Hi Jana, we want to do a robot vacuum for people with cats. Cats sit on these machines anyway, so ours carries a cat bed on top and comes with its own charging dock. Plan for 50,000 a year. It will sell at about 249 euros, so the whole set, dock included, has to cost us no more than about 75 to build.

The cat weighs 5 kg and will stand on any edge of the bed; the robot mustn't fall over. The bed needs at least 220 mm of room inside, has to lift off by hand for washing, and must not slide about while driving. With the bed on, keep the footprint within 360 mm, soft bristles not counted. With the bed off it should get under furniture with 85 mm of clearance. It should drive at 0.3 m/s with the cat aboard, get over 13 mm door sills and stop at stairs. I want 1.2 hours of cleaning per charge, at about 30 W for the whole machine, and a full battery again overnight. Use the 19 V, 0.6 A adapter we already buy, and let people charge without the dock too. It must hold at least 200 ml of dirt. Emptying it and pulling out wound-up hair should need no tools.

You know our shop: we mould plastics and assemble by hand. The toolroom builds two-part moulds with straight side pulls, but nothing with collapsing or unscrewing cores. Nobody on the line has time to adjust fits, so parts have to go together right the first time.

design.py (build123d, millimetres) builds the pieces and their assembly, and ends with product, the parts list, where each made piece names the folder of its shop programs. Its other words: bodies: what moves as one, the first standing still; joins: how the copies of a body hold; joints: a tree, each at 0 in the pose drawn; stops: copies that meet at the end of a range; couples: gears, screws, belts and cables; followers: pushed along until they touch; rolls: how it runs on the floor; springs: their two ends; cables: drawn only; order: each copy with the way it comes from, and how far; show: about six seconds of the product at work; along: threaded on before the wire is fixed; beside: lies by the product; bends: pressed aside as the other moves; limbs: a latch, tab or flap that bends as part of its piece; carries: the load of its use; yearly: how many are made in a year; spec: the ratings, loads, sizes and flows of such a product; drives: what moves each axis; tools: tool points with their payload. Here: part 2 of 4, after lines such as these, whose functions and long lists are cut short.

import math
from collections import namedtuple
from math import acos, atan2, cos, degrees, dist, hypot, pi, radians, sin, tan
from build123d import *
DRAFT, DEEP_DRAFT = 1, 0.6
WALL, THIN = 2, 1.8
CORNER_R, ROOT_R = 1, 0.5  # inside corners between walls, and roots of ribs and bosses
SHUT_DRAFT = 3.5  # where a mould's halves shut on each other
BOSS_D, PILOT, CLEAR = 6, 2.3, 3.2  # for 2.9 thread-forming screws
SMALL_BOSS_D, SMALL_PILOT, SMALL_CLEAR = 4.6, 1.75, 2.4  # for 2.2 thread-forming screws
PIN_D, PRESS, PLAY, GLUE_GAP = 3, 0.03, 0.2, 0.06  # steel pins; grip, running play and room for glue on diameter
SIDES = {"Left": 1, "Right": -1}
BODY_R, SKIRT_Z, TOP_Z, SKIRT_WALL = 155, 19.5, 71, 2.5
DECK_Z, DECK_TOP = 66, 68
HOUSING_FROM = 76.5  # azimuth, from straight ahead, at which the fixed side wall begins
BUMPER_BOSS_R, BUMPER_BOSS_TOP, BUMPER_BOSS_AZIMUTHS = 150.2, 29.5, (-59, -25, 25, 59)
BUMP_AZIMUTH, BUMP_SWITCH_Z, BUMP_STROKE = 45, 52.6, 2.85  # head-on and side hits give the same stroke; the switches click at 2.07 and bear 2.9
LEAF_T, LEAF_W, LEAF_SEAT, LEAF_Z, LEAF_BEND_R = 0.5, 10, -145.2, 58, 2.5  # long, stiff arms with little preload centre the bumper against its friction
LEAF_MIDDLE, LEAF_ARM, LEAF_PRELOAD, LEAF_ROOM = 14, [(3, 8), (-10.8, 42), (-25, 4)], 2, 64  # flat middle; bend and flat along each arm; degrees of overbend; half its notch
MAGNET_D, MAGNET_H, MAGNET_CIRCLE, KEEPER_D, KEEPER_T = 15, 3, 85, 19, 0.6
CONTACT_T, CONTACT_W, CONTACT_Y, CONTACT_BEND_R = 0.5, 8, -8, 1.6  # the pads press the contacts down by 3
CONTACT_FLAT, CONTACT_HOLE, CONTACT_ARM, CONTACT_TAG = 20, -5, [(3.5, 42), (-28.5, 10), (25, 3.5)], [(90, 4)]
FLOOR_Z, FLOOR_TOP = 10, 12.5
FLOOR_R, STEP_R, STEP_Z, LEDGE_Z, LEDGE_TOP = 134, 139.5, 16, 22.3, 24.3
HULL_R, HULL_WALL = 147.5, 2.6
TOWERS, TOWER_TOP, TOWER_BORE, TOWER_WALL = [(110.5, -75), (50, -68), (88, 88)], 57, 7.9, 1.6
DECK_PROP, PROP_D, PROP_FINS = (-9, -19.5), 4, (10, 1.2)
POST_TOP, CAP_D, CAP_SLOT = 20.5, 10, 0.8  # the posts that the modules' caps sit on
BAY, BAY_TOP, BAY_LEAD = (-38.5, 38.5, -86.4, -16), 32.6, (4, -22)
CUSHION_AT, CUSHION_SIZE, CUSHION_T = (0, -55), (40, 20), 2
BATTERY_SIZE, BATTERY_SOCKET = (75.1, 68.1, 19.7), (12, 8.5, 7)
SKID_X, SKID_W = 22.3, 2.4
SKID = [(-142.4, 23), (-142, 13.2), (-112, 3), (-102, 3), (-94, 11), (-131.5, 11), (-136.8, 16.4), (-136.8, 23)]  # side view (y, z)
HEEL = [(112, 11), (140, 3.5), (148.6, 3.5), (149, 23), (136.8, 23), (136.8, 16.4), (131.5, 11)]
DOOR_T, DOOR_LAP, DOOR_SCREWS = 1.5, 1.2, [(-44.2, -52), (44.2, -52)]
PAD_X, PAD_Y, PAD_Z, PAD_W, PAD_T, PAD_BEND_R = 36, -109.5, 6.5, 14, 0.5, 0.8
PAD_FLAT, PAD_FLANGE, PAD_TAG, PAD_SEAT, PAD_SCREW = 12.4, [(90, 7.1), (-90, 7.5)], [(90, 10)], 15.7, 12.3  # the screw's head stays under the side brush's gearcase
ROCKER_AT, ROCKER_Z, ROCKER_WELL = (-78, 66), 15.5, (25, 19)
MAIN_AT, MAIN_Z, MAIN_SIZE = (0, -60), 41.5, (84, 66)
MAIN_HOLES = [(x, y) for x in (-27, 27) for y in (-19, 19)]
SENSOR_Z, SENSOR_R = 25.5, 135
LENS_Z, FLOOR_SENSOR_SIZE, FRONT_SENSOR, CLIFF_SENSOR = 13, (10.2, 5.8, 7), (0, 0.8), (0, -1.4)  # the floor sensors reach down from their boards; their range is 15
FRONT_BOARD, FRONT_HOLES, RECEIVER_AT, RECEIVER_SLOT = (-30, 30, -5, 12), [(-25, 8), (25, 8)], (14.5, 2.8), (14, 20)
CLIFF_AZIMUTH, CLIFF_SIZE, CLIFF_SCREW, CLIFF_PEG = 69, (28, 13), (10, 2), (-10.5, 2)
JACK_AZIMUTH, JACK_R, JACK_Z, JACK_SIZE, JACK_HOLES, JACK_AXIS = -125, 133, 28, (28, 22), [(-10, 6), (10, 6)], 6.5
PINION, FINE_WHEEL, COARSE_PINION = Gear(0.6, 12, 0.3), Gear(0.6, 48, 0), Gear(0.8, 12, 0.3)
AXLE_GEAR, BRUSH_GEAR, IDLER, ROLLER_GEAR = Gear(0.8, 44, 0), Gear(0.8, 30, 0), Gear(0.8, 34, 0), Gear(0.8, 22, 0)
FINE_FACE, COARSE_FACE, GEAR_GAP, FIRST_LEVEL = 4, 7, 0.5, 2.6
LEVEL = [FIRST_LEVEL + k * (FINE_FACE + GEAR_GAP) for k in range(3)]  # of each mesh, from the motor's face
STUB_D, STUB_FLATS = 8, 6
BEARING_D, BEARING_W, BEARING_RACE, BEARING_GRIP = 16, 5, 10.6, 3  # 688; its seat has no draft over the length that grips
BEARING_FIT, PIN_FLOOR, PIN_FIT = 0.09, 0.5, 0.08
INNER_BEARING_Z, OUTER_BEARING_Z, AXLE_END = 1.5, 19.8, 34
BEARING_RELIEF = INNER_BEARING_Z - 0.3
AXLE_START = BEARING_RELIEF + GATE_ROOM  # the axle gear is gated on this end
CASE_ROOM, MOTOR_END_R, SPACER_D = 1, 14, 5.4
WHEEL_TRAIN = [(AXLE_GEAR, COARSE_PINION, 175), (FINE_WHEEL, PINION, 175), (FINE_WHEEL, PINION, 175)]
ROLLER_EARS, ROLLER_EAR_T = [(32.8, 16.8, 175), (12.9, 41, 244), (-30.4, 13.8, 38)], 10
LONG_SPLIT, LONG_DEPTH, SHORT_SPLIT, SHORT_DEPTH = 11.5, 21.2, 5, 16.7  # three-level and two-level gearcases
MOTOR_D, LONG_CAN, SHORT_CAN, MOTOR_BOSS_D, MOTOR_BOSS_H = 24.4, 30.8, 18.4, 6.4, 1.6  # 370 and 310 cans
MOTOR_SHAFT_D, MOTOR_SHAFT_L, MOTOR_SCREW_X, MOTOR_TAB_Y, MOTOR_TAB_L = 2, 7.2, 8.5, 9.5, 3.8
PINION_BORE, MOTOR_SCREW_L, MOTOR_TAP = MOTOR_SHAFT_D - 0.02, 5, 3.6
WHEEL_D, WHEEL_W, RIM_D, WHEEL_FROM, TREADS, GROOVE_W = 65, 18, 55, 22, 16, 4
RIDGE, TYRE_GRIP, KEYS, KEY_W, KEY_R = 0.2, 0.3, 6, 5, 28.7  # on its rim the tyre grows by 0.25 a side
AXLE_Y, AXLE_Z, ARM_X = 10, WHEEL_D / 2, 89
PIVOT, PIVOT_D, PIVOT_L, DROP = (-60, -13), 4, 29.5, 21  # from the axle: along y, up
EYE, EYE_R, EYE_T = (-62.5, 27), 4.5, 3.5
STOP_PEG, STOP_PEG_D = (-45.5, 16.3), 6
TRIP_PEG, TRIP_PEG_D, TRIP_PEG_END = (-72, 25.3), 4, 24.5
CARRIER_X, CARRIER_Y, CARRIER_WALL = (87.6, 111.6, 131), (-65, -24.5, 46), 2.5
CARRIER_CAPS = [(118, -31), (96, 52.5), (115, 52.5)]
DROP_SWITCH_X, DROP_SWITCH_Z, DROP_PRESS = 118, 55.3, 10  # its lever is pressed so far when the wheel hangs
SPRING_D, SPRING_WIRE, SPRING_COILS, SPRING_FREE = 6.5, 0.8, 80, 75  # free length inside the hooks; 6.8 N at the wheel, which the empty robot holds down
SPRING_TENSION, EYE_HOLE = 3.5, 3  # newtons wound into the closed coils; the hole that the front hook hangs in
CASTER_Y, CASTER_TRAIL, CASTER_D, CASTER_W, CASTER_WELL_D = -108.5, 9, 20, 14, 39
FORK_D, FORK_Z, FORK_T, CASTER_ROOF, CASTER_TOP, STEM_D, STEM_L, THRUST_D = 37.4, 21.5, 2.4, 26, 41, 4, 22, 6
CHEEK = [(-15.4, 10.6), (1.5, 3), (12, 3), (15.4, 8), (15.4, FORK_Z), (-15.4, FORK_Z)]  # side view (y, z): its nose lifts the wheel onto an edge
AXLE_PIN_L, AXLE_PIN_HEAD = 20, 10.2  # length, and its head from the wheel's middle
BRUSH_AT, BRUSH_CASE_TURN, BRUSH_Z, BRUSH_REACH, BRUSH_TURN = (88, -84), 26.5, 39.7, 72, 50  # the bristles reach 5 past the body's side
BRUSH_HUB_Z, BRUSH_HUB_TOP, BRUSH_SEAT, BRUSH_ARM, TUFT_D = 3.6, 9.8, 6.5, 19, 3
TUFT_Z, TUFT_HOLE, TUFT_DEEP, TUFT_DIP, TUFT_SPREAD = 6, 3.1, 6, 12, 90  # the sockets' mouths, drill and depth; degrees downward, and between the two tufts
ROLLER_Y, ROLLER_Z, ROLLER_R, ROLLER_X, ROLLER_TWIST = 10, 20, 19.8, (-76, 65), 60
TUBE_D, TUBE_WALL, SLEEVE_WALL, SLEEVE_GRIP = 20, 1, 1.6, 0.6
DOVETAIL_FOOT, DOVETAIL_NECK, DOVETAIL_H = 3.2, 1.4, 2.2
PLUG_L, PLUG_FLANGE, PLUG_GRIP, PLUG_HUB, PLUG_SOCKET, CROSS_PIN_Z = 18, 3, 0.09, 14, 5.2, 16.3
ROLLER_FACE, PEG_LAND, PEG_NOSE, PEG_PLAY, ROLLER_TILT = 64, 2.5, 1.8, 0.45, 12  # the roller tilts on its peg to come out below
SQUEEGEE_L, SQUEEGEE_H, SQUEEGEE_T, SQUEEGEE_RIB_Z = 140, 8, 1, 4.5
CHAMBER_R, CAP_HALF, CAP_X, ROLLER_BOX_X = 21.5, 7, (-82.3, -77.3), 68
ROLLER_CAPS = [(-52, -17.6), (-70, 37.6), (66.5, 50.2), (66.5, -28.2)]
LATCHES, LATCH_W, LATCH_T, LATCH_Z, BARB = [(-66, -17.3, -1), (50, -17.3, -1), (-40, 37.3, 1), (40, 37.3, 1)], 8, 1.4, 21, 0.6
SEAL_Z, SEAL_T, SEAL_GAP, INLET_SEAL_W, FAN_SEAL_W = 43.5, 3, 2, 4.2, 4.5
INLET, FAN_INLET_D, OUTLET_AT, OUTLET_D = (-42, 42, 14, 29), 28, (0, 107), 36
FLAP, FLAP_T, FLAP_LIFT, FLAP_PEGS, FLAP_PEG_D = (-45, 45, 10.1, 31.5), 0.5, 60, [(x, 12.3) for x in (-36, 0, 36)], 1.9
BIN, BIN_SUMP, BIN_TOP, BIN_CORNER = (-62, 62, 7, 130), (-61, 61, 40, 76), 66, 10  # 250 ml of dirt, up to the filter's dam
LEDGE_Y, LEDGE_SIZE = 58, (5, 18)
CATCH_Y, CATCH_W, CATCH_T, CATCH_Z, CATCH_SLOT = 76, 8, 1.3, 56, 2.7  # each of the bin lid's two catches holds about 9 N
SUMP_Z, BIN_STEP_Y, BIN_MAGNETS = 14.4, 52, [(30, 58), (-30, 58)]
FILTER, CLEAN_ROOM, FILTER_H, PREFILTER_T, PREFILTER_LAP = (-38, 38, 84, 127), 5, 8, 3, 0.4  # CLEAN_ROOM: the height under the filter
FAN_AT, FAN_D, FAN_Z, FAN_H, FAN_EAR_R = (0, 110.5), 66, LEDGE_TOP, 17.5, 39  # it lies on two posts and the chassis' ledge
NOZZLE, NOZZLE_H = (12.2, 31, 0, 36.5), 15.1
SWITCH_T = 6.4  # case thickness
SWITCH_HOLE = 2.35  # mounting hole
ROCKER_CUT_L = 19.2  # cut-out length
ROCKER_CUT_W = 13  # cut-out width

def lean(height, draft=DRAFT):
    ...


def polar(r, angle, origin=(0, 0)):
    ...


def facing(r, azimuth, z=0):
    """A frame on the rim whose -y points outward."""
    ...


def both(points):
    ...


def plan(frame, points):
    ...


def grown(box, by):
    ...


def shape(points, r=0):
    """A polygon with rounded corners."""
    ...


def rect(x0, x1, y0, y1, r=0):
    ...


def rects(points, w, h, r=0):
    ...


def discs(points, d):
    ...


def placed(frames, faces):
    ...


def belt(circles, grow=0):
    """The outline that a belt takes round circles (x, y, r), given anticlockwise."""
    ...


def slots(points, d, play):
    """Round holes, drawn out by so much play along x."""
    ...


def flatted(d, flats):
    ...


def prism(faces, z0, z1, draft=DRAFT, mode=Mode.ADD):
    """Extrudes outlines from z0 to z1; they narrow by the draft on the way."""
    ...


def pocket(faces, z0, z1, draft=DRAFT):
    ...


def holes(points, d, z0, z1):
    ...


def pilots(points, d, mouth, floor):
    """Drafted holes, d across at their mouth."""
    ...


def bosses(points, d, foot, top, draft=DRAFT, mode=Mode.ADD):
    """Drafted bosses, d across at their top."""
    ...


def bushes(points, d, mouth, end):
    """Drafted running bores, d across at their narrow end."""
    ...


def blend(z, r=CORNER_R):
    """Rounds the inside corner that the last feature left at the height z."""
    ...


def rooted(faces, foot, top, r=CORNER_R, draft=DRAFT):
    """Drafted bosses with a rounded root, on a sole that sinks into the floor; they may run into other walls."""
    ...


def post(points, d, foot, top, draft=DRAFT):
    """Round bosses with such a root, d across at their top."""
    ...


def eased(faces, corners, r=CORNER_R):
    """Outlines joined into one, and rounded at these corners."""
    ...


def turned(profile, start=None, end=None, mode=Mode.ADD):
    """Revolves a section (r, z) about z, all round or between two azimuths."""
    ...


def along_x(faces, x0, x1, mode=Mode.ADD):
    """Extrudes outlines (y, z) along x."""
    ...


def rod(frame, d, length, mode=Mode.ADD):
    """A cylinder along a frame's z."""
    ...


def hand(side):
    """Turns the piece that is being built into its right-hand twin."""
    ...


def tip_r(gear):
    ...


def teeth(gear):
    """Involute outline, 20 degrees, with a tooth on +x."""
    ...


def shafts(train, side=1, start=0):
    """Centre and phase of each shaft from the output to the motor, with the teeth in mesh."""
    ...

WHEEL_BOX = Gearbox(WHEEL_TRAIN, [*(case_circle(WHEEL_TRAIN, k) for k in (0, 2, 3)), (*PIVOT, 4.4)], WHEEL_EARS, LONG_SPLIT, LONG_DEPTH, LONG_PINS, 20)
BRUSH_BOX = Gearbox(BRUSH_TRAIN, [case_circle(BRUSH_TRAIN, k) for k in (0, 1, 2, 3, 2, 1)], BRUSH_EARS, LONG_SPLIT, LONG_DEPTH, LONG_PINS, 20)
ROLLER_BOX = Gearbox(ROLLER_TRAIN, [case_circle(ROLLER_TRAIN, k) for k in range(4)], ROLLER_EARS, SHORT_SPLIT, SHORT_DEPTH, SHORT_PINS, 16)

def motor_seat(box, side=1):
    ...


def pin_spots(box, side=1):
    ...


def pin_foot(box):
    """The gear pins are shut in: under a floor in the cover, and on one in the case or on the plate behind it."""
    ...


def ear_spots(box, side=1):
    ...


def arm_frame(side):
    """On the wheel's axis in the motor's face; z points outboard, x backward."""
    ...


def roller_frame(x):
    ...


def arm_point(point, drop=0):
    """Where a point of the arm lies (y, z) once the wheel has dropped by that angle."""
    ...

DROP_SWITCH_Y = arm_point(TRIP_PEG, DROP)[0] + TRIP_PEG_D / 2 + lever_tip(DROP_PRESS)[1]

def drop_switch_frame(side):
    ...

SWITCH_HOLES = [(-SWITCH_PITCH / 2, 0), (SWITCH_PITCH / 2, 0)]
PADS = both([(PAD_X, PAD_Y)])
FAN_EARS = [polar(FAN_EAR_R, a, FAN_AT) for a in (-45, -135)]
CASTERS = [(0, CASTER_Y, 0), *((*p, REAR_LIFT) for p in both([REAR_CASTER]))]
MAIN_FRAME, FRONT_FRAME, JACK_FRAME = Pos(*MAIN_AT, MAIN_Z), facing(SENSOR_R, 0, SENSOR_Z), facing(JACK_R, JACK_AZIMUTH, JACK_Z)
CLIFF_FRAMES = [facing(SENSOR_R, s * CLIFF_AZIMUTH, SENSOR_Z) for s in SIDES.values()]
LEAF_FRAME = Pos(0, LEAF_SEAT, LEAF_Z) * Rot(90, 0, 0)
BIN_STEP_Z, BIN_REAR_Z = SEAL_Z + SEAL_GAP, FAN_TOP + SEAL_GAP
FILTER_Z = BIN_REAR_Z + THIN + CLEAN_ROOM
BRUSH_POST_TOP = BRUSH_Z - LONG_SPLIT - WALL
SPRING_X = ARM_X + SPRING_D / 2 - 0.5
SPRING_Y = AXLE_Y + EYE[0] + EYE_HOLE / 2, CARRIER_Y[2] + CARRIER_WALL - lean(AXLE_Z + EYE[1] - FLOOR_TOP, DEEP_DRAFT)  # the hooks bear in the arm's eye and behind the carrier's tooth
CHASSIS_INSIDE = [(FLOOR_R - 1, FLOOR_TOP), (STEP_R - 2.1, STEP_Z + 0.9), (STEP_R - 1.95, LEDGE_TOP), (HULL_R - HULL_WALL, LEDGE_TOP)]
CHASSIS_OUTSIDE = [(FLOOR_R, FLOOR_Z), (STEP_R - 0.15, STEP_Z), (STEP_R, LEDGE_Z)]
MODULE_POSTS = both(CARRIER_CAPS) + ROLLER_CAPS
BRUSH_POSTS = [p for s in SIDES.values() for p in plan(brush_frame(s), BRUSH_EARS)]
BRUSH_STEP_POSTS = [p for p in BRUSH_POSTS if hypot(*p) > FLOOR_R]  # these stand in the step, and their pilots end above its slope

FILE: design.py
BRUSH_FLOOR_POSTS = [p for p in BRUSH_POSTS if p not in BRUSH_STEP_POSTS]
BRUSH_AXES = both([BRUSH_AT])
SENSOR_POSTS = plan(FRONT_FRAME, FRONT_HOLES) + [p for f in CLIFF_FRAMES for p in plan(f, [CLIFF_SCREW])]
PAD_POSTS = [(x, y + PAD_SCREW) for x, y in PADS]


def wheel_room(side, front, grow=0):
    """Plan of the room that an arm and its wheel swing in."""
    (x0, x1, x2), (_, y1, y2) = CARRIER_X, CARRIER_Y
    corners = [(x0 - grow, front - grow), (x1 + grow, front - grow), (x1 + grow, y1 - grow), (x2 + grow, y1 - grow), (x2 + grow, y2 + grow), (x0 - grow, y2 + grow)]
    return shape([(side * x, y) for x, y in corners], 1.5 + grow)


def roller_mouth():
    """Plan of the floor's opening for the roller, its bearing cap and its gearcase."""
    half = [(CAP_X[0] - 0.2, CAP_HALF + 0.2), (ROLLER_X[0] - 1, CAP_HALF + 0.2), (ROLLER_X[0] - 1, CHAMBER_R), (ROLLER_X[1] + 0.6, CHAMBER_R), (ROLLER_X[1] + 0.6, 11.5), (ROLLER_BOX_X + SHORT_DEPTH + 0.4, 11.5)]
    return shape([(x, ROLLER_Y + y) for x, y in half] + [(x, ROLLER_Y - y) for x, y in half[::-1]], 1)


def door_outline(grow=0):
    with BuildSketch() as outline:
        add(rect(*grown(BAY, DOOR_LAP + grow), 3 + grow))
        add(belt([(*p, 3.6) for p in DOOR_SCREWS], grow))
    return list(outline.faces())


def sensor_windows():
    """One for each floor sensor, and one for each dock receiver: the wall hides half its lens, so that it sees only ahead and to its own side."""
    w, length, _ = FLOOR_SENSOR_SIZE
    front = rects([FRONT_SENSOR], w + 1.2, length + 1, 0.5) + [f for s in SIDES.values() for f in rect(*(s * x for x in RECEIVER_SLOT), -5.4, 0, 0.5)]
    return placed([facing(SENSOR_R, 0)], front) + placed([facing(SENSOR_R, s * CLIFF_AZIMUTH) for s in SIDES.values()], rect(-6.2, 6.2, -5.4, 4.4, 1))


def wall_notch(azimuth, half, bottom, inner=HULL_R - 4):
    pocket(placed([facing(0, azimuth)], rect(-half, half, -HULL_R - 3, -inner)), DECK_Z + 0.5, bottom)


def skids(outline):
    """A pair of ribs under the floor. The front pair lifts the nose onto a step of 13 at 19 degrees; the heels catch the tail when the cat steps on the bed's rear rim."""
    with BuildPart() as ribs:
        along_x(shape(outline), SKID_X - SKID_W, SKID_X + SKID_W)
        prism(rects([(SKID_X, 0)], SKID_W, 2 * BODY_R), max(z for _, z in outline), 0, DEEP_DRAFT, Mode.INTERSECT)
        mirror(about=Plane.YZ)
    return ribs.part


def make_chassis():
    rise, rim = lean(DECK_Z - LEDGE_TOP, DEEP_DRAFT), BODY_R - SKIRT_WALL - 0.3
    rocker, ribs = [ROCKER_AT], [skids(SKID), skids(HEEL)]
    hull = shape([(0, FLOOR_Z), *CHASSIS_OUTSIDE, (HULL_R, LEDGE_Z), (HULL_R, LEDGE_TOP), (HULL_R - rise, DECK_Z), (HULL_R - HULL_WALL + rise, DECK_Z), *CHASSIS_INSIDE[::-1], (0, FLOOR_TOP)])
    ledge = shape([(HULL_R - 1, LEDGE_Z), (rim, LEDGE_Z), (rim, LEDGE_TOP), (HULL_R, LEDGE_TOP), (HULL_R - rise, DECK_Z), (HULL_R - 1, DECK_Z)])
    # posts for modules and boards: places, diameter, pilot, foot, top and the pilot's depth
    posts = [*((points, BOSS_D - 0.6, PILOT, FLOOR_TOP, BRUSH_POST_TOP, deep) for points, deep in ((BRUSH_FLOOR_POSTS, 13), (BRUSH_STEP_POSTS, 9.8))),
             (FAN_EARS, BOSS_D, PILOT, FLOOR_TOP, FAN_Z, 11),
             (plan(MAIN_FRAME, MAIN_HOLES), BOSS_D, PILOT, BAY_TOP + WALL, MAIN_Z, 8.4), (SENSOR_POSTS, SMALL_BOSS_D, SMALL_PILOT, FLOOR_TOP, SENSOR_Z, 9),
             (plan(JACK_FRAME, JACK_HOLES), SMALL_BOSS_D, SMALL_PILOT, FLOOR_TOP, JACK_Z, 9), (PAD_POSTS, SMALL_BOSS_D, SMALL_PILOT, FLOOR_TOP, PAD_SEAT, 4.8)]
    pegs = [p for f in CLIFF_FRAMES for p in plan(f, [CLIFF_PEG])]
    with BuildPart() as chassis:
        # towers for the deck, and wells for battery, casters and main switch
        add(rooted(discs(both(TOWERS), TOWER_BORE + 2 * TOWER_WALL), FLOOR_TOP, TOWER_TOP))
        holes(both(TOWERS), CLEAR, TOWER_TOP - WALL - 1, TOWER_TOP)
        add(rooted(rect(*grown(BAY, WALL), 4), FLOOR_TOP, BAY_TOP + WALL, ROOT_R))
        for x, y, lift in CASTERS:
            add(rooted(discs([(x, y)], CASTER_WELL_D + 2 * WALL + 0.6), FLOOR_TOP, CASTER_ROOF + lift + WALL))
            add(post([(x, y)], STEM_D + 4.4, CASTER_ROOF + lift + WALL, CASTER_TOP + lift))
        add(rooted(rects(rocker, *(size + 2 * WALL for size in ROCKER_WELL), 4), FLOOR_TOP, ROCKER_Z + THIN))
        add([post(points, d, foot, top) for points, d, _, foot, top, _ in posts])
        # a prop for the deck's middle: its fins bear the deck, and its stem feeds the moulding
        bosses([DECK_PROP], PROP_D, BAY_TOP + WALL, DECK_Z, DEEP_DRAFT)
        prism(placed([Location((*DECK_PROP, 0), a) for a in (-45, 45)], rects([(0, 0)], *(size + 2 * lean(DECK_Z - BAY_TOP - WALL, DEEP_DRAFT) for size in PROP_FINS))), BAY_TOP + WALL, DECK_Z, DEEP_DRAFT)
        add(post(DOOR_SCREWS, SMALL_BOSS_D + 1, FLOOR_TOP, 19.5))
        add(post(pegs, 3.4, FLOOR_TOP, SENSOR_Z))
        prism(discs(pegs, 1.9), SENSOR_Z, SENSOR_Z + 1.8, 0)
        # they run out into the step; then floor, step, ledge and wall
        turned([*((r - 1, z + 0.4) for r, z in CHASSIS_OUTSIDE), (HULL_R, LEDGE_Z), (HULL_R, FLOOR_Z)], mode=Mode.SUBTRACT)
        turned(eased(eased(hull, [CHASSIS_OUTSIDE[-1], CHASSIS_INSIDE[-1]], ROOT_R), [CHASSIS_INSIDE[1]]))
        turned(eased(ledge, [(HULL_R, LEDGE_TOP)], ROOT_R), HOUSING_FROM + 2, 358 - HOUSING_FROM)
        for points, _, pilot, _, top, deep in posts:
            pilots(points, pilot, top, top - deep)
        # the modules' caps sit close over their posts, down to the floor
        bosses(MODULE_POSTS, BOSS_D, FLOOR_TOP, POST_TOP)
        pilots(MODULE_POSTS, PILOT, POST_TOP, POST_TOP - 8.1)
        # ribs: behind the bin's sump, and for the guard's latches
        add(rooted(rects([(0, BIN_SUMP[3] + 0.2 + THIN / 2)], 44, THIN, ROOT_R + 0.2), FLOOR_TOP, 22, ROOT_R))
        prism([f for x, y, way in LATCHES for f in rects([(x, y + way * (0.15 + THIN / 2))], LATCH_W + 2, THIN)], FLOOR_TOP, LATCH_Z)
        # seats of the magnets that pull the bin onto its seals
        add(post(BIN_MAGNETS, MAGNET_D + 2 * WALL, FLOOR_TOP, SUMP_Z - 0.4))
        holes(BIN_MAGNETS, MAGNET_D + 0.2, SUMP_Z - MAGNET_H, SUMP_Z)
        add(ribs)
        # hollows, from below
        pocket(rect(*BAY, 2), FLOOR_Z, BAY_TOP)
        blend(BAY_TOP)
        pocket(door_outline(0.15), FLOOR_Z, FLOOR_Z + DOOR_T, 0)
        pilots(DOOR_SCREWS, SMALL_PILOT, FLOOR_Z + DOOR_T, 18)
        for x, y, lift in CASTERS:
            pocket(discs([(x, y)], CASTER_WELL_D + 0.6), FLOOR_Z, CASTER_ROOF + lift)
            blend(CASTER_ROOF + lift)
            holes([(x, y)], STEM_D + PLAY, CASTER_ROOF, CASTER_TOP + lift)
        pocket(rects(rocker, *ROCKER_WELL, 2), FLOOR_Z, ROCKER_Z)
        blend(ROCKER_Z)
        pocket(discs(both(TOWERS), TOWER_BORE), FLOOR_Z, TOWER_TOP - WALL)
        # openings
        pocket(rects([BAY_LEAD], BATTERY_SOCKET[0] + 3, BATTERY_SOCKET[1] + 2.5, 2), BAY_TOP - WALL, BAY_TOP + WALL, 0)
        pocket(rects(rocker, ROCKER_CUT_L + 0.2, ROCKER_CUT_W), ROCKER_Z, ROCKER_Z + THIN, 0)
        pocket([f for s in SIDES.values() for f in wheel_room(s, AXLE_Y + PIVOT[0] - 2)] + sensor_windows(), FLOOR_Z, LEDGE_TOP + 0.5, DEEP_DRAFT)
        pocket(roller_mouth() + discs(BRUSH_AXES, STUB_D + 2 * THIN + 0.2) + rects(PADS, PAD_W + 0.4, PAD_FLAT + 2 * (PAD_BEND_R + PAD_T) + 0.3)
               + rects([(x, y - way * 1.25) for x, y, way in LATCHES], LATCH_W + 0.4, 2.8), FLOOR_Z, FLOOR_TOP, 0)
        # the wall is notched for the bumper's bosses and ribs, the leaf spring, the jack and the fan's nozzle
        for azimuth in BUMPER_BOSS_AZIMUTHS:
            wall_notch(azimuth, 7.5, LEDGE_Z - 1, STEP_R + 3)
        for s in SIDES.values():
            wall_notch(s * BUMP_AZIMUTH, 7.5, BUMP_SWITCH_Z - 1)
        wall_notch(JACK_AZIMUTH, 7.5, JACK_Z)
        wall_notch(0, LEAF_ROOM, LEAF_Z - LEAF_W / 2 - 0.5, 125)
        pocket(rect(NOZZLE[0] - 1, NOZZLE[1] + 1, STEP_R - 2, HULL_R + 3), DECK_Z + 0.5, LEDGE_TOP)
        # the leaf spring's post, set into the wall
        pocket(rect(2 - LEAF_MIDDLE / 2, LEAF_MIDDLE / 2 - 2, -HULL_R - 1, LEAF_SEAT + 1), LEAF_Z, LEDGE_TOP, DEEP_DRAFT)
        prism(rect(-LEAF_MIDDLE / 2, LEAF_MIDDLE / 2, LEAF_SEAT - lean(LEAF_Z - LEDGE_TOP, DEEP_DRAFT), LEAF_SEAT + 2.2), LEDGE_TOP, LEAF_Z + LEAF_W / 2 + 1, DEEP_DRAFT)
        prism(rects([(0, LEAF_SEAT + 3)], SMALL_BOSS_D + 0.4, 4), LEDGE_TOP, LEAF_Z + LEAF_W / 2 + 1, DEEP_DRAFT)
        rod(LEAF_FRAME * Pos(0, 0, -5.5), SMALL_PILOT, 6.5, Mode.SUBTRACT)
    return chassis.part


def make_battery_door():
    top = FLOOR_Z + DOOR_T
    with BuildPart() as door:
        prism(door_outline(), FLOOR_Z, top, 0)
        holes(DOOR_SCREWS, SMALL_CLEAR, FLOOR_Z, top)
    return door.part


def make_battery_cushion():
    """Under the bay's roof, it takes up the pack's tolerance."""
    with BuildPart() as cushion:
        prism(rects([(0, 0)], *CUSHION_SIZE, 2), 0, CUSHION_T, 0)
    return cushion.part


def strip_section(middle, ahead, behind, t, r):
    """Side view of a bent strip whose middle lies on y = 0; ahead and behind list each bend (up is +) with the flat after it."""
    faces = rect(-middle / 2, middle / 2, 0, t)
    for way, legs in ((1, ahead), (-1, behind)):
        at, heading = (middle / 2, t / 2), 0
        for angle, flat in legs:
            up = 1 if angle > 0 else -1
            centre = polar(r + t / 2, heading + up * 90, at)
            arcs = [[polar(radius, heading - up * 90 + angle * k / 2, centre) for k in range(3)] for radius in (r, r + t)]
            heading += angle
            ends = [polar(flat, heading, arc[-1]) for arc in arcs]
            corners = [arcs[0][-1], ends[0], ends[1], arcs[1][-1]]
            edges = [Edge.make_three_point_arc(*arc) for arc in arcs] + [Edge.make_line(a, b) for a, b in [*zip(corners, corners[1:]), (arcs[0][0], arcs[1][0])]]
            face = Face(Wire.combine(edges)[0])
            faces.append(face if way > 0 else face.mirror(Plane.YZ))
            at = tuple((a + b) / 2 for a, b in zip(*ends))
    return [Plane.XZ * f for f in faces]


def make_bumper_spring():
    with BuildPart() as leaf:
        extrude(strip_section(LEAF_MIDDLE, LEAF_ARM, LEAF_ARM, LEAF_T, LEAF_BEND_R), LEAF_W / 2, both=True)
        holes([(0, 0)], SMALL_CLEAR, 0, LEAF_T)
    return leaf.part


def make_charging_pad():
    with BuildPart() as pad:
        extrude(strip_section(PAD_FLAT, PAD_FLANGE, PAD_TAG, PAD_T, PAD_BEND_R), PAD_W / 2, both=True)
        holes([(PAD_SCREW, 0)], SMALL_CLEAR, 0, PAD_SEAT)
    return pad.part


def make_dock_contact():
    with BuildPart() as contact:
        extrude(strip_section(CONTACT_FLAT, CONTACT_ARM, CONTACT_TAG, CONTACT_T, CONTACT_BEND_R), CONTACT_W / 2, both=True)
        holes([(CONTACT_HOLE, 0)], SMALL_CLEAR, 0, CONTACT_T)
    return contact.part


def make_keeper():
    with BuildPart() as keeper:
        prism(discs([(0, 0)], KEEPER_D), 0, KEEPER_T, 0)
    return keeper.part


# ==== Gears, all; z is measured from the motor's face, but for clusters and idler from their own lower face

def web(gear, z0, z1, hub_d, deep):
    """Cores a wheel out from both faces; hub_d for the lower and the upper face."""
    rim, slope = tip_r(gear) - 2.25 * gear.module - 1.6, lean(deep, 3)
    for hub, z, way in zip(hub_d, (z0, z1), (1, -1)):
        turned([(hub / 2, z), (rim, z), (rim - slope, z + way * deep), (hub / 2 + slope, z + way * deep)], mode=Mode.SUBTRACT)


def bore(d, z0, z1):
    """A running bore, d across in its middle, with draft and a lead-in toward both ends."""
    r = d / 2 + lean((z1 - z0) / 2 - 0.3, DEEP_DRAFT)
    turned([(0, z0), (r + 0.3, z0), (r, z0 + 0.3), (d / 2, (z0 + z1) / 2), (r, z1 - 0.3), (r + 0.3, z1), (0, z1)], mode=Mode.SUBTRACT)


def make_pinion():
    with BuildPart() as pinion:
        prism(teeth(PINION), LEVEL[0] - 0.4, LEVEL[0] + FINE_FACE + 0.4, 0)
        holes([(0, 0)], PINION_BORE, 0, LEVEL[1])
    return pinion.part


def make_cluster(pinion=PINION, face=FINE_FACE):
    top = FINE_FACE + GEAR_GAP + face + 0.3
    with BuildPart() as cluster:
        prism(teeth(FINE_WHEEL), 0, FINE_FACE, 0)
        web(FINE_WHEEL, 0, FINE_FACE, (7.4, 2 * tip_r(pinion) + 0.6), 1)
        prism(teeth(pinion), FINE_FACE, top, 0)
        bore(PIN_D + PLAY, 0, top)
    return cluster.part


def make_idler():
    with BuildPart() as idler:
        prism(teeth(IDLER), 0, COARSE_FACE, 0)
        web(IDLER, 0, COARSE_FACE, (7, 7), 2.4)
        bore(PIN_D + PLAY, 0, COARSE_FACE)
    return idler.part


def make_axle_gear():
    """The wheel's output gear with both its journals."""
    z0, z1, r, race = LEVEL[2], LEVEL[2] + COARSE_FACE, (STUB_D + PRESS) / 2, BEARING_RACE / 2 - 0.5
    inner, outer = INNER_BEARING_Z + BEARING_W, OUTER_BEARING_Z + BEARING_W
    with BuildPart() as gear:
        prism(teeth(AXLE_GEAR), z0, z1, 0)
        web(AXLE_GEAR, z0, z1, (2 * race + 0.4, 2 * race + 0.4), 2.2)
        turned([(0, AXLE_START), (r - 0.4, AXLE_START), (r, AXLE_START + 0.4), (r, inner), (race - 0.1, inner), (race, z0), (race, z1), (race - 0.05, OUTER_BEARING_Z), (r, OUTER_BEARING_Z), (r, outer), (0, outer)])
        prism(flatted(STUB_D - 0.05, STUB_FLATS - 0.05), outer, AXLE_END, DEEP_DRAFT)
        pocket(discs([(0, 0)], 4.8), AXLE_START, z1)
        pilots([(0, 0)], PILOT, AXLE_END, z1 + 2)
    return gear.part


BRUSH_PEG = BRUSH_Z - BRUSH_HUB_TOP, BRUSH_Z - BRUSH_SEAT
ROLLER_PEG = ROLLER_X[1] + 0.3 - ROLLER_BOX_X, ROLLER_FACE - PEG_LAND - ROLLER_BOX_X


def make_brush_gear():
    z0, z1 = LEVEL[2], LEVEL[2] + COARSE_FACE
    with BuildPart() as gear:
        prism(teeth(BRUSH_GEAR), z0, z1, 0)
        web(BRUSH_GEAR, z0, z1, (6, STUB_D + 3), 2.3)
        bosses([(0, 0)], PIN_D - 0.1, z0, WALL + 0.5, DEEP_DRAFT)
        bosses([(0, 0)], STUB_D, z1, BRUSH_PEG[0], DEEP_DRAFT)
        prism(flatted(STUB_D - 0.05, STUB_FLATS - 0.05), *BRUSH_PEG, 0)
        pilots([(0, 0)], PILOT, BRUSH_PEG[1], z0 + 2.4)
    return gear.part


def make_roller_gear():
    z0, z1 = LEVEL[1], LEVEL[1] + COARSE_FACE
    with BuildPart() as gear:
        prism(teeth(ROLLER_GEAR), z0, z1, 0)
        prism(discs([(0, 0)], PIN_D), z1, SHORT_DEPTH - 0.2, 0)
        bosses([(0, 0)], STUB_D, z0, ROLLER_PEG[0], DEEP_DRAFT)
        prism(flatted(STUB_D - 0.05, STUB_FLATS - 0.05), *ROLLER_PEG, 0)
        prism(flatted(STUB_D - 0.05, STUB_FLATS - 0.05), ROLLER_PEG[1], ROLLER_PEG[1] - PEG_NOSE, 20)
        pocket([discs([(0, 0)], 12.4)[0] - discs([(0, 0)], 6.4)[0]], z1, z0 + 2.2, 0)
        pocket(discs([(0, 0)], 3), ROLLER_PEG[1] - PEG_NOSE, z1 - 2, DEEP_DRAFT)
    return gear.part


# ==== Gearcases, all

def ears(box, d):
    return [f for u, w, way in box.ears for f in belt([(u, w, d / 2), (*polar(3.6, way, (u, w)), d / 2 + 0.3)])]


def gearcase_room(box, to):
    pocket(belt(box.rim, -THIN), box.split, to)
    blend(to, THIN / 2)


def gearcase(box, ear_t):
    """The half that carries the motor."""
    prism(belt(box.rim), box.split, 0)
    prism(ears(box, BOSS_D), box.split, box.split - ear_t)
    gearcase_room(box, WALL)
    for at, (low, _) in zip(pin_spots(box), box.pins):
        bosses([at], SPACER_D, WALL, low)
        holes([at], PIN_D - PRESS, pin_foot(box), low)
    bushes(ear_spots(box), CLEAR, box.split - ear_t, box.split)
    holes(plan(motor_seat(box), [(0, 0)]), MOTOR_BOSS_D + 0.1, 0, WALL)
    holes(plan(motor_seat(box), both([(MOTOR_SCREW_X, 0)])), CLEAR, 0, WALL)

def gear_cover(box, ear_t, hole):
    """It is set to the case by the two gear pins: their holes have the play that the two mouldings' scatter asks."""
    roof = box.depth - THIN
    prism(belt(box.rim), box.split, box.depth)
    prism(ears(box, BOSS_D - 0.2), box.split, box.split + ear_t)
    gearcase_room(box, roof)
    for at, (_, high) in zip(pin_spots(box), box.pins):
        bosses([at], SPACER_D, roof, high)
        bushes([at], PIN_D + PIN_FIT, high, box.depth - PIN_FLOOR)
    pilots(ear_spots(box), hole, box.split, box.split + ear_t)


def bearing_seat(mouth, floor, relief):
    """For a 688 bearing: lead-in, seat, and a shoulder that touches the outer ring only."""
    r, way = (BEARING_D - BEARING_FIT) / 2, 1 if floor > mouth else -1
    turned([(0, mouth), (r + 0.3, mouth), (r, floor - way * BEARING_GRIP), (r, floor), (r - 1.2, floor), (r - 1.2, relief), (0, relief)], mode=Mode.SUBTRACT)


ARM_PLAY, STOP_PEG_END = ARM_X - CARRIER_X[0] - 0.3, CARRIER_X[0] - CARRIER_WALL - ARM_X + 0.5


def eye_outline(grow=0):
    return belt([(*EYE, EYE_R), (EYE[0] + 2, EYE[1] - 12, EYE_R + 2.4)], grow)


def make_wheel_case(side=1):
    """The suspension arm."""
    box, seat = WHEEL_BOX, INNER_BEARING_Z + BEARING_W
    with BuildPart() as case:
        prism(eye_outline(), EYE_T, 0)
        gearcase(box, WALL)
        bushes([EYE], EYE_HOLE, EYE_T, 0)
        bosses([PIVOT], PIVOT_D + 3.4, WALL, box.split)
        bosses([PIVOT], PIVOT_D + 3.4, 0, -ARM_PLAY)
        bushes([PIVOT], PIVOT_D + PLAY, box.split, -ARM_PLAY)
        prism(discs([STOP_PEG], STOP_PEG_D), 0, STOP_PEG_END)
        bosses([(0, 0)], BEARING_D + 2 * THIN, WALL, seat)
        blend(WALL, THIN / 2)
        bearing_seat(seat, INNER_BEARING_Z, BEARING_RELIEF)
        if side < 0:
            mirror(about=Plane.XZ, mode=Mode.REPLACE)
    return case.part


def make_wheel_cover(side=1):
    box, seat = WHEEL_BOX, OUTER_BEARING_Z + BEARING_W
    with BuildPart() as cover:
        # the peg that works the wheel-drop switch, on a web
        prism(belt([(*TRIP_PEG, 1.3), (*polar(MOTOR_END_R - 1, 123, box.rim[2][:2]), 1.3)]), box.split, box.depth)
        bosses([TRIP_PEG], TRIP_PEG_D, box.split, TRIP_PEG_END, DEEP_DRAFT)
        gear_cover(box, box.depth - box.split, PILOT)
        bosses([PIVOT], PIVOT_D + 3.4, box.depth - THIN, box.split)
        bosses([PIVOT], PIVOT_D + 3.4, box.depth, box.depth + ARM_PLAY)
        bushes([PIVOT], PIVOT_D + PLAY, box.split, box.depth + ARM_PLAY)
        bosses([(0, 0)], BEARING_D + 2 * THIN, box.depth, seat + 1.5)
        blend(box.depth, THIN / 2)
        bearing_seat(box.depth - THIN, seat, seat + 1.5)
        if side < 0:
            mirror(about=Plane.XZ, mode=Mode.REPLACE)
    return cover.part


def make_brush_case():
    with BuildPart() as case:
        gearcase(BRUSH_BOX, WALL)
        bosses([(0, 0)], SPACER_D + 0.6, WALL, LEVEL[1] - 0.3)
        bushes([(0, 0)], PIN_D - 0.1 + PLAY, LEVEL[1], WALL)
    return case.part


def make_brush_cover():
    box, end = BRUSH_BOX, BRUSH_Z - FLOOR_Z
    with BuildPart() as cover:
        gear_cover(box, WALL, CLEAR)
        bosses([(0, 0)], STUB_D + 2 * THIN, box.depth, end)
        prism(discs([(0, 0)], STUB_D + 3), box.depth - THIN, LEVEL[2] + COARSE_FACE + 0.2, 0)
        bushes([(0, 0)], STUB_D + PLAY, LEVEL[2] + COARSE_FACE + 0.2, end)
    return cover.part


def make_roller_case():
    with BuildPart() as case:
        gearcase(ROLLER_BOX, ROLLER_BOX.split)
        bosses([(0, 0)], STUB_D + 2 * THIN, WALL, LEVEL[1] - 0.2)
        prism(discs([(0, 0)], STUB_D + 2 * THIN), 0, -WALL, 0)  # centres the case in the roller housing
        bushes([(0, 0)], STUB_D + PLAY, LEVEL[1] - 0.2, -WALL)
    return case.part


def make_roller_cover():
    box = ROLLER_BOX
    with BuildPart() as cover:
        gear_cover(box, ROLLER_EAR_T, PILOT)
        prism(discs([(0, 0)], SPACER_D), box.depth - THIN, LEVEL[1] + COARSE_FACE + 0.2, 0)
        holes([(0, 0)], PIN_D + PLAY, LEVEL[1], box.depth)
    return cover.part


# ==== Running gear, all

def caps(points, play=0):
    """Hollow feet that sit over the chassis' posts; with play they are slotted along x."""
    prism(slots(points, CAP_D, play), FLOOR_TOP, POST_TOP + WALL)
    pocket(slots(points, BOSS_D + 0.6, play), FLOOR_TOP, POST_TOP)
    pocket(slots(points, CLEAR, play), POST_TOP, POST_TOP + WALL, 0)


def step_relief(grow=0, mode=Mode.SUBTRACT):
    """Where a carrier's outer wall stands clear of the chassis' step, and its rib of the cliff sensor."""
    rear = CARRIER_Y[2] + 8
    for x, front, back, top in ((123.4, CARRIER_Y[1] - 8, rear, STEP_Z + 1.4), (123.4, 28.5, rear, LEDGE_TOP + 0.3), (121, DROP_SWITCH_Y - 4, DROP_SWITCH_Y + 3, SENSOR_Z + 9)):
        prism(rect(x - grow, HULL_R, front - grow, back), FLOOR_TOP, top + grow, SHUT_DRAFT, mode)


def carrier_notches():
    """Openings in the top of a carrier's wall, with leaning edges."""
    stop_y, stop_z = arm_point(STOP_PEG, DROP)
    motor_y, notch_z = AXLE_Y + shafts(WHEEL_TRAIN)[-1][0], AXLE_Z + PIVOT[1] + 3.9
    # for the motor; its rear edge is the arm's lower stop
    rear = stop_y + STOP_PEG_D / 2 / cos(radians(SHUT_DRAFT)) + lean(DECK_Z - stop_z, SHUT_DRAFT)
    pocket(rect(CARRIER_X[0] - 6, CARRIER_X[0] + 3.2, motor_y - MOTOR_D / 2 - 2.2, rear), DECK_Z, notch_z, SHUT_DRAFT)
    # the wheel-drop switch's seat
    pocket(rect(CARRIER_X[1] - 4, CARRIER_X[2], CARRIER_Y[0] - 6, CARRIER_Y[1] - CARRIER_WALL + 0.2), DECK_Z, DROP_SWITCH_Z, SHUT_DRAFT)
    # two slots leave a tooth that the spring hooks on
    pocket(rects([(SPRING_X + dx, CARRIER_Y[2] + 1) for dx in (-2.2, 2.6)], 2.4, 6), DECK_Z, AXLE_Z + EYE[1] - 0.5, SHUT_DRAFT)


def make_carrier(side=1):
    rib = DROP_SWITCH_Y - 1.75, DROP_SWITCH_Y + 1.75  # under the wheel-drop switch
    outline = wheel_room(1, CARRIER_Y[0], CARRIER_WALL) + rect(CARRIER_X[1] + 1, DROP_SWITCH_X + 7.5, *rib)
    with BuildPart() as carrier:
        prism(eased(outline, [(CARRIER_X[1] + CARRIER_WALL, y) for y in rib]), FLOOR_TOP, DECK_Z, DEEP_DRAFT)
        caps(CARRIER_CAPS)
        pocket(wheel_room(1, CARRIER_Y[0]), FLOOR_TOP, DECK_Z, DEEP_DRAFT)
        step_relief()
        carrier_notches()
        # pins for the wheel-drop switch
        prism(discs(plan(drop_switch_frame(1), SWITCH_HOLES), SWITCH_HOLE - 0.1), DROP_SWITCH_Z, DROP_SWITCH_Z + SWITCH_T - 0.4, 0)
        rod(arm_frame(1) * Pos(*PIVOT, -8), PIVOT_D - PRESS, PIVOT_L + 6, Mode.SUBTRACT)
        hand(side)
    return carrier.part


def rim_profile(grip=0):
    """The tyre's seat, drafted both ways from its middle."""
    r = RIM_D / 2 - grip
    return [(r - RIDGE, WHEEL_FROM), (r, WHEEL_FROM + WHEEL_W / 2), (r - RIDGE, WHEEL_FROM + WHEEL_W)]


def rim_keys(row):
    """Two staggered rows, each half as wide as the rim: they drive the tyre, and keep it on both ways."""
    return placed([Rot(0, 0, (k + row / 2) * 360 / KEYS) for k in range(KEYS)], rect(RIM_D / 2 - RIDGE - 1, KEY_R, -KEY_W / 2, KEY_W / 2))


def make_wheel():
    r, outer, seat = RIM_D / 2 - 0.5 - THIN, WHEEL_FROM + WHEEL_W, OUTER_BEARING_Z + BEARING_W
    web_corners = [(r, AXLE_END + WALL), (5.9, AXLE_END), (r, AXLE_END)]
    with BuildPart() as wheel:
        turned(eased(shape([*rim_profile(), (r + 0.1, outer), web_corners[0], (0, AXLE_END + WALL), (0, seat), (BEARING_RACE / 2 - 0.1, seat), (5.7, seat + 0.5), *web_corners[1:], (r + 0.25, WHEEL_FROM)]), web_corners))
        prism(placed([Rot(0, 0, 60 * k) for k in range(6)], rect(5, r + 0.8, -0.7, 0.7)), AXLE_END + WALL, outer - 1.2)
        for row, z in enumerate((WHEEL_FROM, outer)):
            prism(rim_keys(row), WHEEL_FROM + WHEEL_W / 2, z)
        pocket(flatted(STUB_D + 0.03, STUB_FLATS + 0.03), seat, AXLE_END, DEEP_DRAFT)
        holes([(0, 0)], CLEAR, AXLE_END, outer)
    return wheel.part


def make_tyre():
    r, outer = WHEEL_D / 2, WHEEL_FROM + WHEEL_W
    with BuildPart() as tyre:
        turned([*rim_profile(TYRE_GRIP), (r - 1, outer), (r, outer - 1), (r, WHEEL_FROM + 1), (r - 1, WHEEL_FROM)])
        # grooves right across, which hook over a sill's edge
        grooves = placed([Rot(0, 0, (k + 0.5) * 360 / TREADS) for k in range(TREADS)], rect(r - 1.6, r + 1, -GROOVE_W / 2, GROOVE_W / 2))
        pocket(grooves, WHEEL_FROM - 1, outer + 1, 0)
        for row, z in enumerate((WHEEL_FROM, outer)):
            pocket(rim_keys(row), z, WHEEL_FROM + WHEEL_W / 2)
    return tyre.part


def make_arm_spring():
    with BuildPart() as spring:
        turned(rect(SPRING_D / 2 - SPRING_WIRE, SPRING_D / 2, 0, SPRING_Y[1] - SPRING_Y[0]))
    return spring.part


def make_caster_wheel():
    """A barrel, cored from both sides."""
    r, half = CASTER_D / 2, CASTER_W / 2
    with BuildPart() as barrel:
        with BuildSketch(Plane.XZ):
            with BuildLine():
                ThreePointArc((r - 1.2, -half + 0.4), (r, 0), (r - 1.2, half - 0.4))
                for s in (-1, 1):
                    Polyline((r - 1.2, s * (half - 0.4)), (r - 2.6, s * (half - 0.4)), (r - 2.8, s), (3.3, s), (3.1, s * half), (0, s * half), (0, 0))
            make_face()
        revolve(axis=Axis.Z)
        bore(PIN_D + PLAY, -half, half)
    return barrel.part


def make_caster_fork():
    cheek, axle, top, foot = CASTER_W / 2 + 0.1, CASTER_D / 2, FORK_Z + FORK_T, CASTER_TOP + 0.2 - STEM_L
    with BuildPart() as fork:
        prism([f for s in SIDES.values() for f in rect(s * cheek, s * (cheek + 3.2), CHEEK[-1][0], CHEEK[-2][0])], FORK_Z, 0)
        along_x(shape(CHEEK), -20, 20, Mode.INTERSECT)
        prism(discs([(0, 0)], FORK_D), FORK_Z, top)
        prism(discs([(0, 0)], STEM_D + 4), FORK_Z, foot)
        turned([(0, top), (STEM_D / 2 + 2.2, top), (STEM_D / 2 + 2.1, CASTER_ROOF - 0.8), (THRUST_D / 2, CASTER_ROOF), (0, CASTER_ROOF)])  # a narrow thrust face swivels lightly
        holes([(0, 0)], STEM_D - PRESS, foot, CASTER_ROOF)
        pocket(discs([(0, 0)], STEM_D + 0.5), CASTER_ROOF, CASTER_ROOF - 0.6, 20)
        rod(Pos(-12, CASTER_TRAIL, axle) * Rot(0, 90, 0), PIN_D - PRESS, 24, Mode.SUBTRACT)
    return fork.part


# Headed pins, knurled where the plastic grips them: diameter, length, the head's diameter and height, and the knurl's ends under the head.
Headed = namedtuple("Headed", "d length head_d head_h knurl")
CASTER_STEM = Headed(STEM_D, STEM_L, 7, 1.6, (1 - STEM_L, CASTER_ROOF - CASTER_TOP - 1))
PIVOT_PIN, AXLE_PIN = Headed(PIVOT_D, PIVOT_L, 6.4, 1.2, (-2.7, -0.5)), Headed(PIN_D, AXLE_PIN_L, 3.9, 0.9, (-2.9, -0.5))


def headed_profile(pin):
    r, head, tip, top = pin.d / 2, pin.head_d / 2, -pin.length, pin.head_h
    return [(0, tip), (r - 0.4, tip), (r, tip + 0.7), (r, -0.2), (r + 0.2, 0), (head - 0.2, 0), (head, 0.2), (head, top - 0.3), (head - 0.3, top), (0, top)]


def make_headed_pin(pin):
    with BuildPart() as headed:
        turned(headed_profile(pin))
    return headed.part


# ==== Brushes, all

TUFT_TURNS = [Rot(0, 0, a) for a in (0, TUFT_SPREAD)]
TUFT_FRAMES = [turn * Pos(BRUSH_ARM, 0, TUFT_Z) * Rot(0, 90 + TUFT_DIP, 0) * Pos(0, 0, -TUFT_DEEP) for turn in TUFT_TURNS]


def make_brush_hub(drilled=True):
    with BuildPart() as hub:
        prism(discs([(0, 0)], 19), BRUSH_HUB_Z, BRUSH_SEAT + 1)
        prism(placed(TUFT_TURNS, rect(STUB_D / 2, BRUSH_ARM, -2.8, 2.8, 1)), BRUSH_HUB_Z, BRUSH_HUB_TOP - 0.3)
        bosses([(0, 0)], STUB_D + 2 * THIN, BRUSH_SEAT + 1, BRUSH_HUB_TOP)
        pocket(flatted(STUB_D + 0.03, STUB_FLATS + 0.03), BRUSH_HUB_TOP, BRUSH_SEAT, 0)
        holes([(0, 0)], 6.4, BRUSH_HUB_Z, BRUSH_SEAT - 1.5)
        holes([(0, 0)], CLEAR, BRUSH_HUB_Z, BRUSH_SEAT)
        pocket(placed(TUFT_TURNS, rects([(8.8, 0)], 3.8, 2.8, 0.6)), BRUSH_HUB_Z, BRUSH_SEAT + 1, 0)
        if drilled:
            with Locations(*(frame * Pos(0, 0, TUFT_DEEP + 1) for frame in TUFT_FRAMES)):
                Hole(TUFT_HOLE / 2, TUFT_DEEP + 1)
    return hub.part


def make_tuft():
    sections = [(BRUSH_ARM + 1, TUFT_Z - lean(1, TUFT_DIP), TUFT_D, TUFT_D - 0.2), ((BRUSH_ARM + BRUSH_REACH) / 2, 1.6, 5, 1.8), (BRUSH_REACH, 0.62, 8, 1.2)]
    with BuildPart() as tuft:
        rod(TUFT_FRAMES[0], TUFT_D, TUFT_DEEP + 1.6)
        for x, z, wide, high in sections:
            with BuildSketch(Plane.YZ.offset(x)):
                with Locations((0, z)):
                    Ellipse(wide / 2 - 0.05, high / 2)
        loft(ruled=True)
    return tuft.part


def arch(r, foot, grow=0):
    """Section (y, z) of a tunnel over the roller's axis, with drafted legs."""
    a, b = polar(r + grow, DRAFT, (ROLLER_Y, ROLLER_Z)), polar(r + grow, 180 - DRAFT, (ROLLER_Y, ROLLER_Z))
    feet = [(p[0] + s * lean(p[1] - foot), foot) for p, s in ((b, -1), (a, 1))]
    return [Face(Wire([Edge.make_three_point_arc(a, (ROLLER_Y, ROLLER_Z + r + grow), b), Edge.make_line(b, feet[0]), Edge.make_line(*feet), Edge.make_line(feet[1], a)]))]


def tunnel(r, x0, x1, grow=0):
    """The same as a solid with drafted ends; a hollow one's are rounded."""
    with BuildPart() as solid:
        along_x(arch(r, FLOOR_TOP, grow), x0 - grow, x1 + grow)
        prism(rect(x0 - grow, x1 + grow, -60, 80), FLOOR_TOP, DECK_Z, DEEP_DRAFT, Mode.INTERSECT)
        if not grow:
            fillet([edge for k in (0, -1) for edge in solid.faces().sort_by(Axis.X)[k].edges().sort_by(Axis.Z)[1:]], ROOT_R)
    return solid.part


ROLLER_TUNNELS = [(CHAMBER_R, ROLLER_X[0] - 1, ROLLER_X[1] + 0.8), (CAP_HALF + 0.1, CAP_X[0] - 0.3, ROLLER_X[0] + 2)]
PLENUM = INLET[0] - 5, INLET[1] + 5, INLET[2] - 6, ROLLER_Y + CHAMBER_R + 0.9
END_PLATE = [(-24.6, FLOOR_TOP), (46.6, FLOOR_TOP), (46, 42), (27, DECK_Z - 1.4), (3, DECK_Z - 1.4), (1.5, 37.6), (-24.1, 37.6)]
END_PLATE_T = 2.6


def make_roller_housing():
    frame = roller_frame(ROLLER_BOX_X)
    with BuildPart() as housing:
        # the plate that carries the gearcase
        along_x(shape(END_PLATE), ROLLER_BOX_X - END_PLATE_T, ROLLER_BOX_X)
        prism(rect(ROLLER_BOX_X - END_PLATE_T, ROLLER_BOX_X + 9, -60, 80), FLOOR_TOP, DECK_Z, DEEP_DRAFT, Mode.INTERSECT)
        add([tunnel(*t, THIN) for t in ROLLER_TUNNELS])
        prism(rect(*grown(PLENUM, THIN), 4), FLOOR_TOP, SEAL_Z)
        # the caps at the gearcase locate it; those at the idle end take up the mouldings' scatter
        caps(ROLLER_CAPS[2:])
        caps(ROLLER_CAPS[:2], CAP_SLOT)
        add([tunnel(*t) for t in ROLLER_TUNNELS], mode=Mode.SUBTRACT)
        pocket(rect(*PLENUM, 2.2), FLOOR_TOP, SEAL_Z - THIN + 0.2)
        blend(SEAL_Z - THIN + 0.2, ROOT_R)
        pocket(rect(*INLET, 3), SEAL_Z, SEAL_Z - 3, 0)
        rod(frame * Pos(0, 0, -END_PLATE_T - 0.2), STUB_D + 2 * THIN + 0.1, 4, Mode.SUBTRACT)
        for at in ear_spots(ROLLER_BOX):
            rod(frame * Pos(*at, -END_PLATE_T - 0.2), CLEAR, 4, Mode.SUBTRACT)
    return housing.part


TUBE_L = ROLLER_FACE - ROLLER_X[0] - 2 * PLUG_FLANGE
CROSS_PIN = Pos(-TUBE_D / 2, 0, TUBE_L + PLUG_FLANGE - CROSS_PIN_Z) * Rot(0, 90, 0)
SLEEVE_R = TUBE_D / 2 + SLEEVE_WALL


def make_roller_tube():
    with BuildPart() as tube:
        turned(rect(TUBE_D / 2 - TUBE_WALL, TUBE_D / 2, 0, TUBE_L))
        rod(CROSS_PIN, PIN_D, TUBE_D, Mode.SUBTRACT)
    return tube.part


def make_roller_plug():
    """Either end of the roller: it takes the gear's two flats and the tube's cross pin, or the idle end's pin."""
    r, end = TUBE_D / 2 - TUBE_WALL + PLUG_GRIP / 2, PLUG_L
    with BuildPart() as plug:
        turned([(0, 0), (5.8, 0), (SLEEVE_R + 2, PLUG_FLANGE / 2), (SLEEVE_R + 2, PLUG_FLANGE), (r, PLUG_FLANGE), (r, PLUG_FLANGE + 3), (r - 0.1, PLUG_FLANGE + 3), (r - 0.25, end),
                (r - 1.6, end), (r - 1.8, WALL + 0.5), (5.8, WALL + 0.5), (5.6, PLUG_SOCKET + THIN), (3.35, PLUG_SOCKET + THIN), (3.2, PLUG_HUB), (0, PLUG_HUB)])
        pocket(flatted(STUB_D + PEG_PLAY, STUB_FLATS + PEG_PLAY), 0, PLUG_SOCKET, DEEP_DRAFT)
        holes([(0, 0)], PIN_D - PRESS, PLUG_SOCKET, PLUG_HUB)
        pocket(rects([(0, 0)], TUBE_D + 2, PIN_D + PLAY), end, CROSS_PIN_Z - PIN_D / 2 - 0.4)
    return plug.part


def helical(faces):
    return add([Solid.extrude_linear_with_rotation(f, (0, 0, 0), (0, 0, TUBE_L), ROLLER_TWIST) for f in faces])


def dovetail(grow=0):
    """One side of a bristle strip's foot, from the sleeve outward."""
    return [(SLEEVE_R, DOVETAIL_FOOT / 2 + grow), (SLEEVE_R + DOVETAIL_H, DOVETAIL_NECK / 2 + grow)]


def two_sided(points):
    return shape(points + [(x, -y) for x, y in points[::-1]])


def make_roller_sleeve():
    """Rubber sleeve with three helical blades, and between them three dovetail channels for the bristle strips."""
    blades, channels = ([Rot(0, 0, start + 120 * k) for k in range(3)] for start in (0, 60))
    with BuildSketch() as section:
        add(placed(blades, two_sided([(SLEEVE_R - 1, 1), (ROLLER_R, 0.6)])))
        add(placed(channels, two_sided([(SLEEVE_R - 1, DOVETAIL_FOOT / 2 + 1.6), (SLEEVE_R + DOVETAIL_H, DOVETAIL_NECK / 2 + 1.3)])))
        add(placed(channels, two_sided([(SLEEVE_R - 1, DOVETAIL_FOOT / 2), *dovetail(GLUE_GAP)])), mode=Mode.SUBTRACT)
    with BuildPart() as sleeve:
        turned(rect((TUBE_D - SLEEVE_GRIP) / 2, SLEEVE_R, 0, TUBE_L))
        helical(section.faces())
    return sleeve.part


def make_bristle_row():
    """It slides into the sleeve's channel, which the plugs' flanges close."""
    tip = ROLLER_Z - 0.05
    with BuildPart() as row:
        helical(placed([Rot(0, 0, 60)], two_sided([*dovetail(), (tip, 1.3)])))
    return row.part


def make_roller_cap():
    """Bearing of the roller's idle end; x is backward, y up."""
    t, low = CAP_X[1] - CAP_X[0], FLOOR_TOP - ROLLER_Z
    with BuildPart() as cap:
        prism(belt([(0, 0, CAP_HALF), (1 - CAP_HALF, low + 1, 1), (CAP_HALF - 1, low + 1, 1)]), 0, t)
        pocket([discs([(0, 0)], 2 * CAP_HALF - 3.4)[0] - discs([(0, 0)], 6.6)[0]], 0, t - WALL, 0)
        prism(discs([(0, 0)], 11), t, ROLLER_X[0] - CAP_X[0] - 0.3, 0)
        bore(PIN_D + PLAY, 0, ROLLER_X[0] - CAP_X[0] - 0.3)
    return cap.part


GUARD_Z, GUARD_MOUTH = FLOOR_Z - THIN, 18


def make_guard():
    """Its four tapered latches have ramps both ways: it is pushed on and pulled off by hand."""
    x0, x1 = ROLLER_X[0] - 0.8, ROLLER_X[1] + 0.5
    with BuildPart() as guard:
        for x, y, way in LATCHES:
            hook = [(-5, GUARD_Z), (-0.1, GUARD_Z), (0.1, LATCH_Z - 0.18), (BARB + 0.3, LATCH_Z + BARB + 0.02), (BARB + 0.3, LATCH_Z + 1.1), (-0.3, LATCH_Z + 3.5), (0.2 - LATCH_T, LATCH_Z + 3.5), (-0.1 - LATCH_T, FLOOR_Z), (-5, FLOOR_Z)]
            along_x(shape([(y + way * u, z) for u, z in hook]), x - LATCH_W, x + LATCH_W)
        prism(rects([latch[:2] for latch in LATCHES], LATCH_W, 14), GUARD_Z, LATCH_Z + 4, SHUT_DRAFT, Mode.INTERSECT)
        prism(rect(CAP_X[0] - 3, ROLLER_BOX_X - 0.6, ROLLER_Y - CHAMBER_R - 3, ROLLER_Y + CHAMBER_R + 3, 3), GUARD_Z, FLOOR_Z, 0)
        pocket(rect(x0, x1, ROLLER_Y - GUARD_MOUTH, ROLLER_Y + GUARD_MOUTH, 1), GUARD_Z, FLOOR_Z, 0)
        prism(rect(x0, x1, ROLLER_Y + GUARD_MOUTH + 0.2, ROLLER_Y + GUARD_MOUTH + 1.6), GUARD_Z, SQUEEGEE_RIB_Z)  # carries the squeegee behind the roller
        prism(rects([((CAP_X[0] + CAP_X[1]) / 2, ROLLER_Y + s * 4) for s in (-1, 1)], 4, 1.6), FLOOR_Z, FLOOR_TOP, 0)  # keep the bearing cap in
    return guard.part


def make_squeegee():
    with BuildPart() as squeegee:
        prism(rect(-SQUEEGEE_L / 2, SQUEEGEE_L / 2, -SQUEEGEE_H, 0, 0.5), 0, SQUEEGEE_T, 0)
    return squeegee.part


# ==== Air path, all

def bin_hollow(wall):
    """Outline and floor of the shelf over the roller, and of the lower one over the fan, so far inside the bin's outer faces."""
    x0, x1, y0, y1 = grown(BIN, -wall)
    return [(rect(x0, x1, y0, y1, BIN_CORNER - wall), BIN_STEP_Z + wall), (eased(rect(x0, x1, BIN_STEP_Y + wall, y1), both([(x1, y1)]), BIN_CORNER - wall), BIN_REAR_Z + wall)]


def make_bin():
    floor, rear_floor, side = BIN_STEP_Z + THIN, BIN_REAR_Z + THIN, BIN[1]
    with BuildPart() as tub:
        for outline, z in bin_hollow(0):
            prism(outline, BIN_TOP, z)
        prism(rect(*BIN_SUMP, 4), BIN_STEP_Z, SUMP_Z)
        for z, y in ((BIN_STEP_Z, BIN_SUMP[2]), (BIN_REAR_Z, BIN_SUMP[3])):
            fillet(tub.edges().sort_by_distance((0, y, z))[0], ROOT_R)
        holes(BIN_MAGNETS, KEEPER_D + 0.3, SUMP_Z, SUMP_Z + KEEPER_T)
        # ledges to lift it by, and loops for the lid's catches
        prism(rects(both([(side, LEDGE_Y)]), 2 * LEDGE_SIZE[0], LEDGE_SIZE[1], 2), BIN_TOP, BIN_TOP - THIN, 0)
        prism(rects(both([(side + (CATCH_SLOT + THIN - 1) / 2, CATCH_Y)]), CATCH_SLOT + THIN + 1, CATCH_W + 0.8 + 2 * THIN), BIN_TOP, CATCH_Z)
        pocket(rects(both([(side + CATCH_SLOT / 2, CATCH_Y)]), CATCH_SLOT + 2 * lean(BIN_TOP - CATCH_Z, DEEP_DRAFT), CATCH_W + 0.8), BIN_TOP, CATCH_Z, DEEP_DRAFT)
        for outline, z in bin_hollow(THIN):
            with BuildPart(mode=Mode.SUBTRACT):
                prism(outline, BIN_TOP, z)
                blend(z, THIN / 2)
        pocket(rect(*grown(BIN_SUMP, -THIN), 4 - THIN), floor + THIN, SUMP_Z + THIN)
        blend(SUMP_Z + THIN, THIN / 2)
        pocket(rect(*INLET, 3), floor, BIN_STEP_Z, 0)
        prism(discs(FLAP_PEGS, FLAP_PEG_D), floor, floor + 2, 0)
        # a dam round the filter keeps the dirt off the fan; under the filter the clean air gathers
        top = FILTER_Z + FILTER_H + PREFILTER_T
        add(rooted(rect(*grown(FILTER, THIN), 3), rear_floor, top, ROOT_R))
        pocket(rect(*FILTER, 1.2), top, FILTER_Z)
        pocket(rect(*grown(FILTER, -1.2), 1), FILTER_Z, rear_floor)
        blend(rear_floor, ROOT_R)
        holes([OUTLET_AT], OUTLET_D, BIN_REAR_Z, rear_floor)
    return tub.part
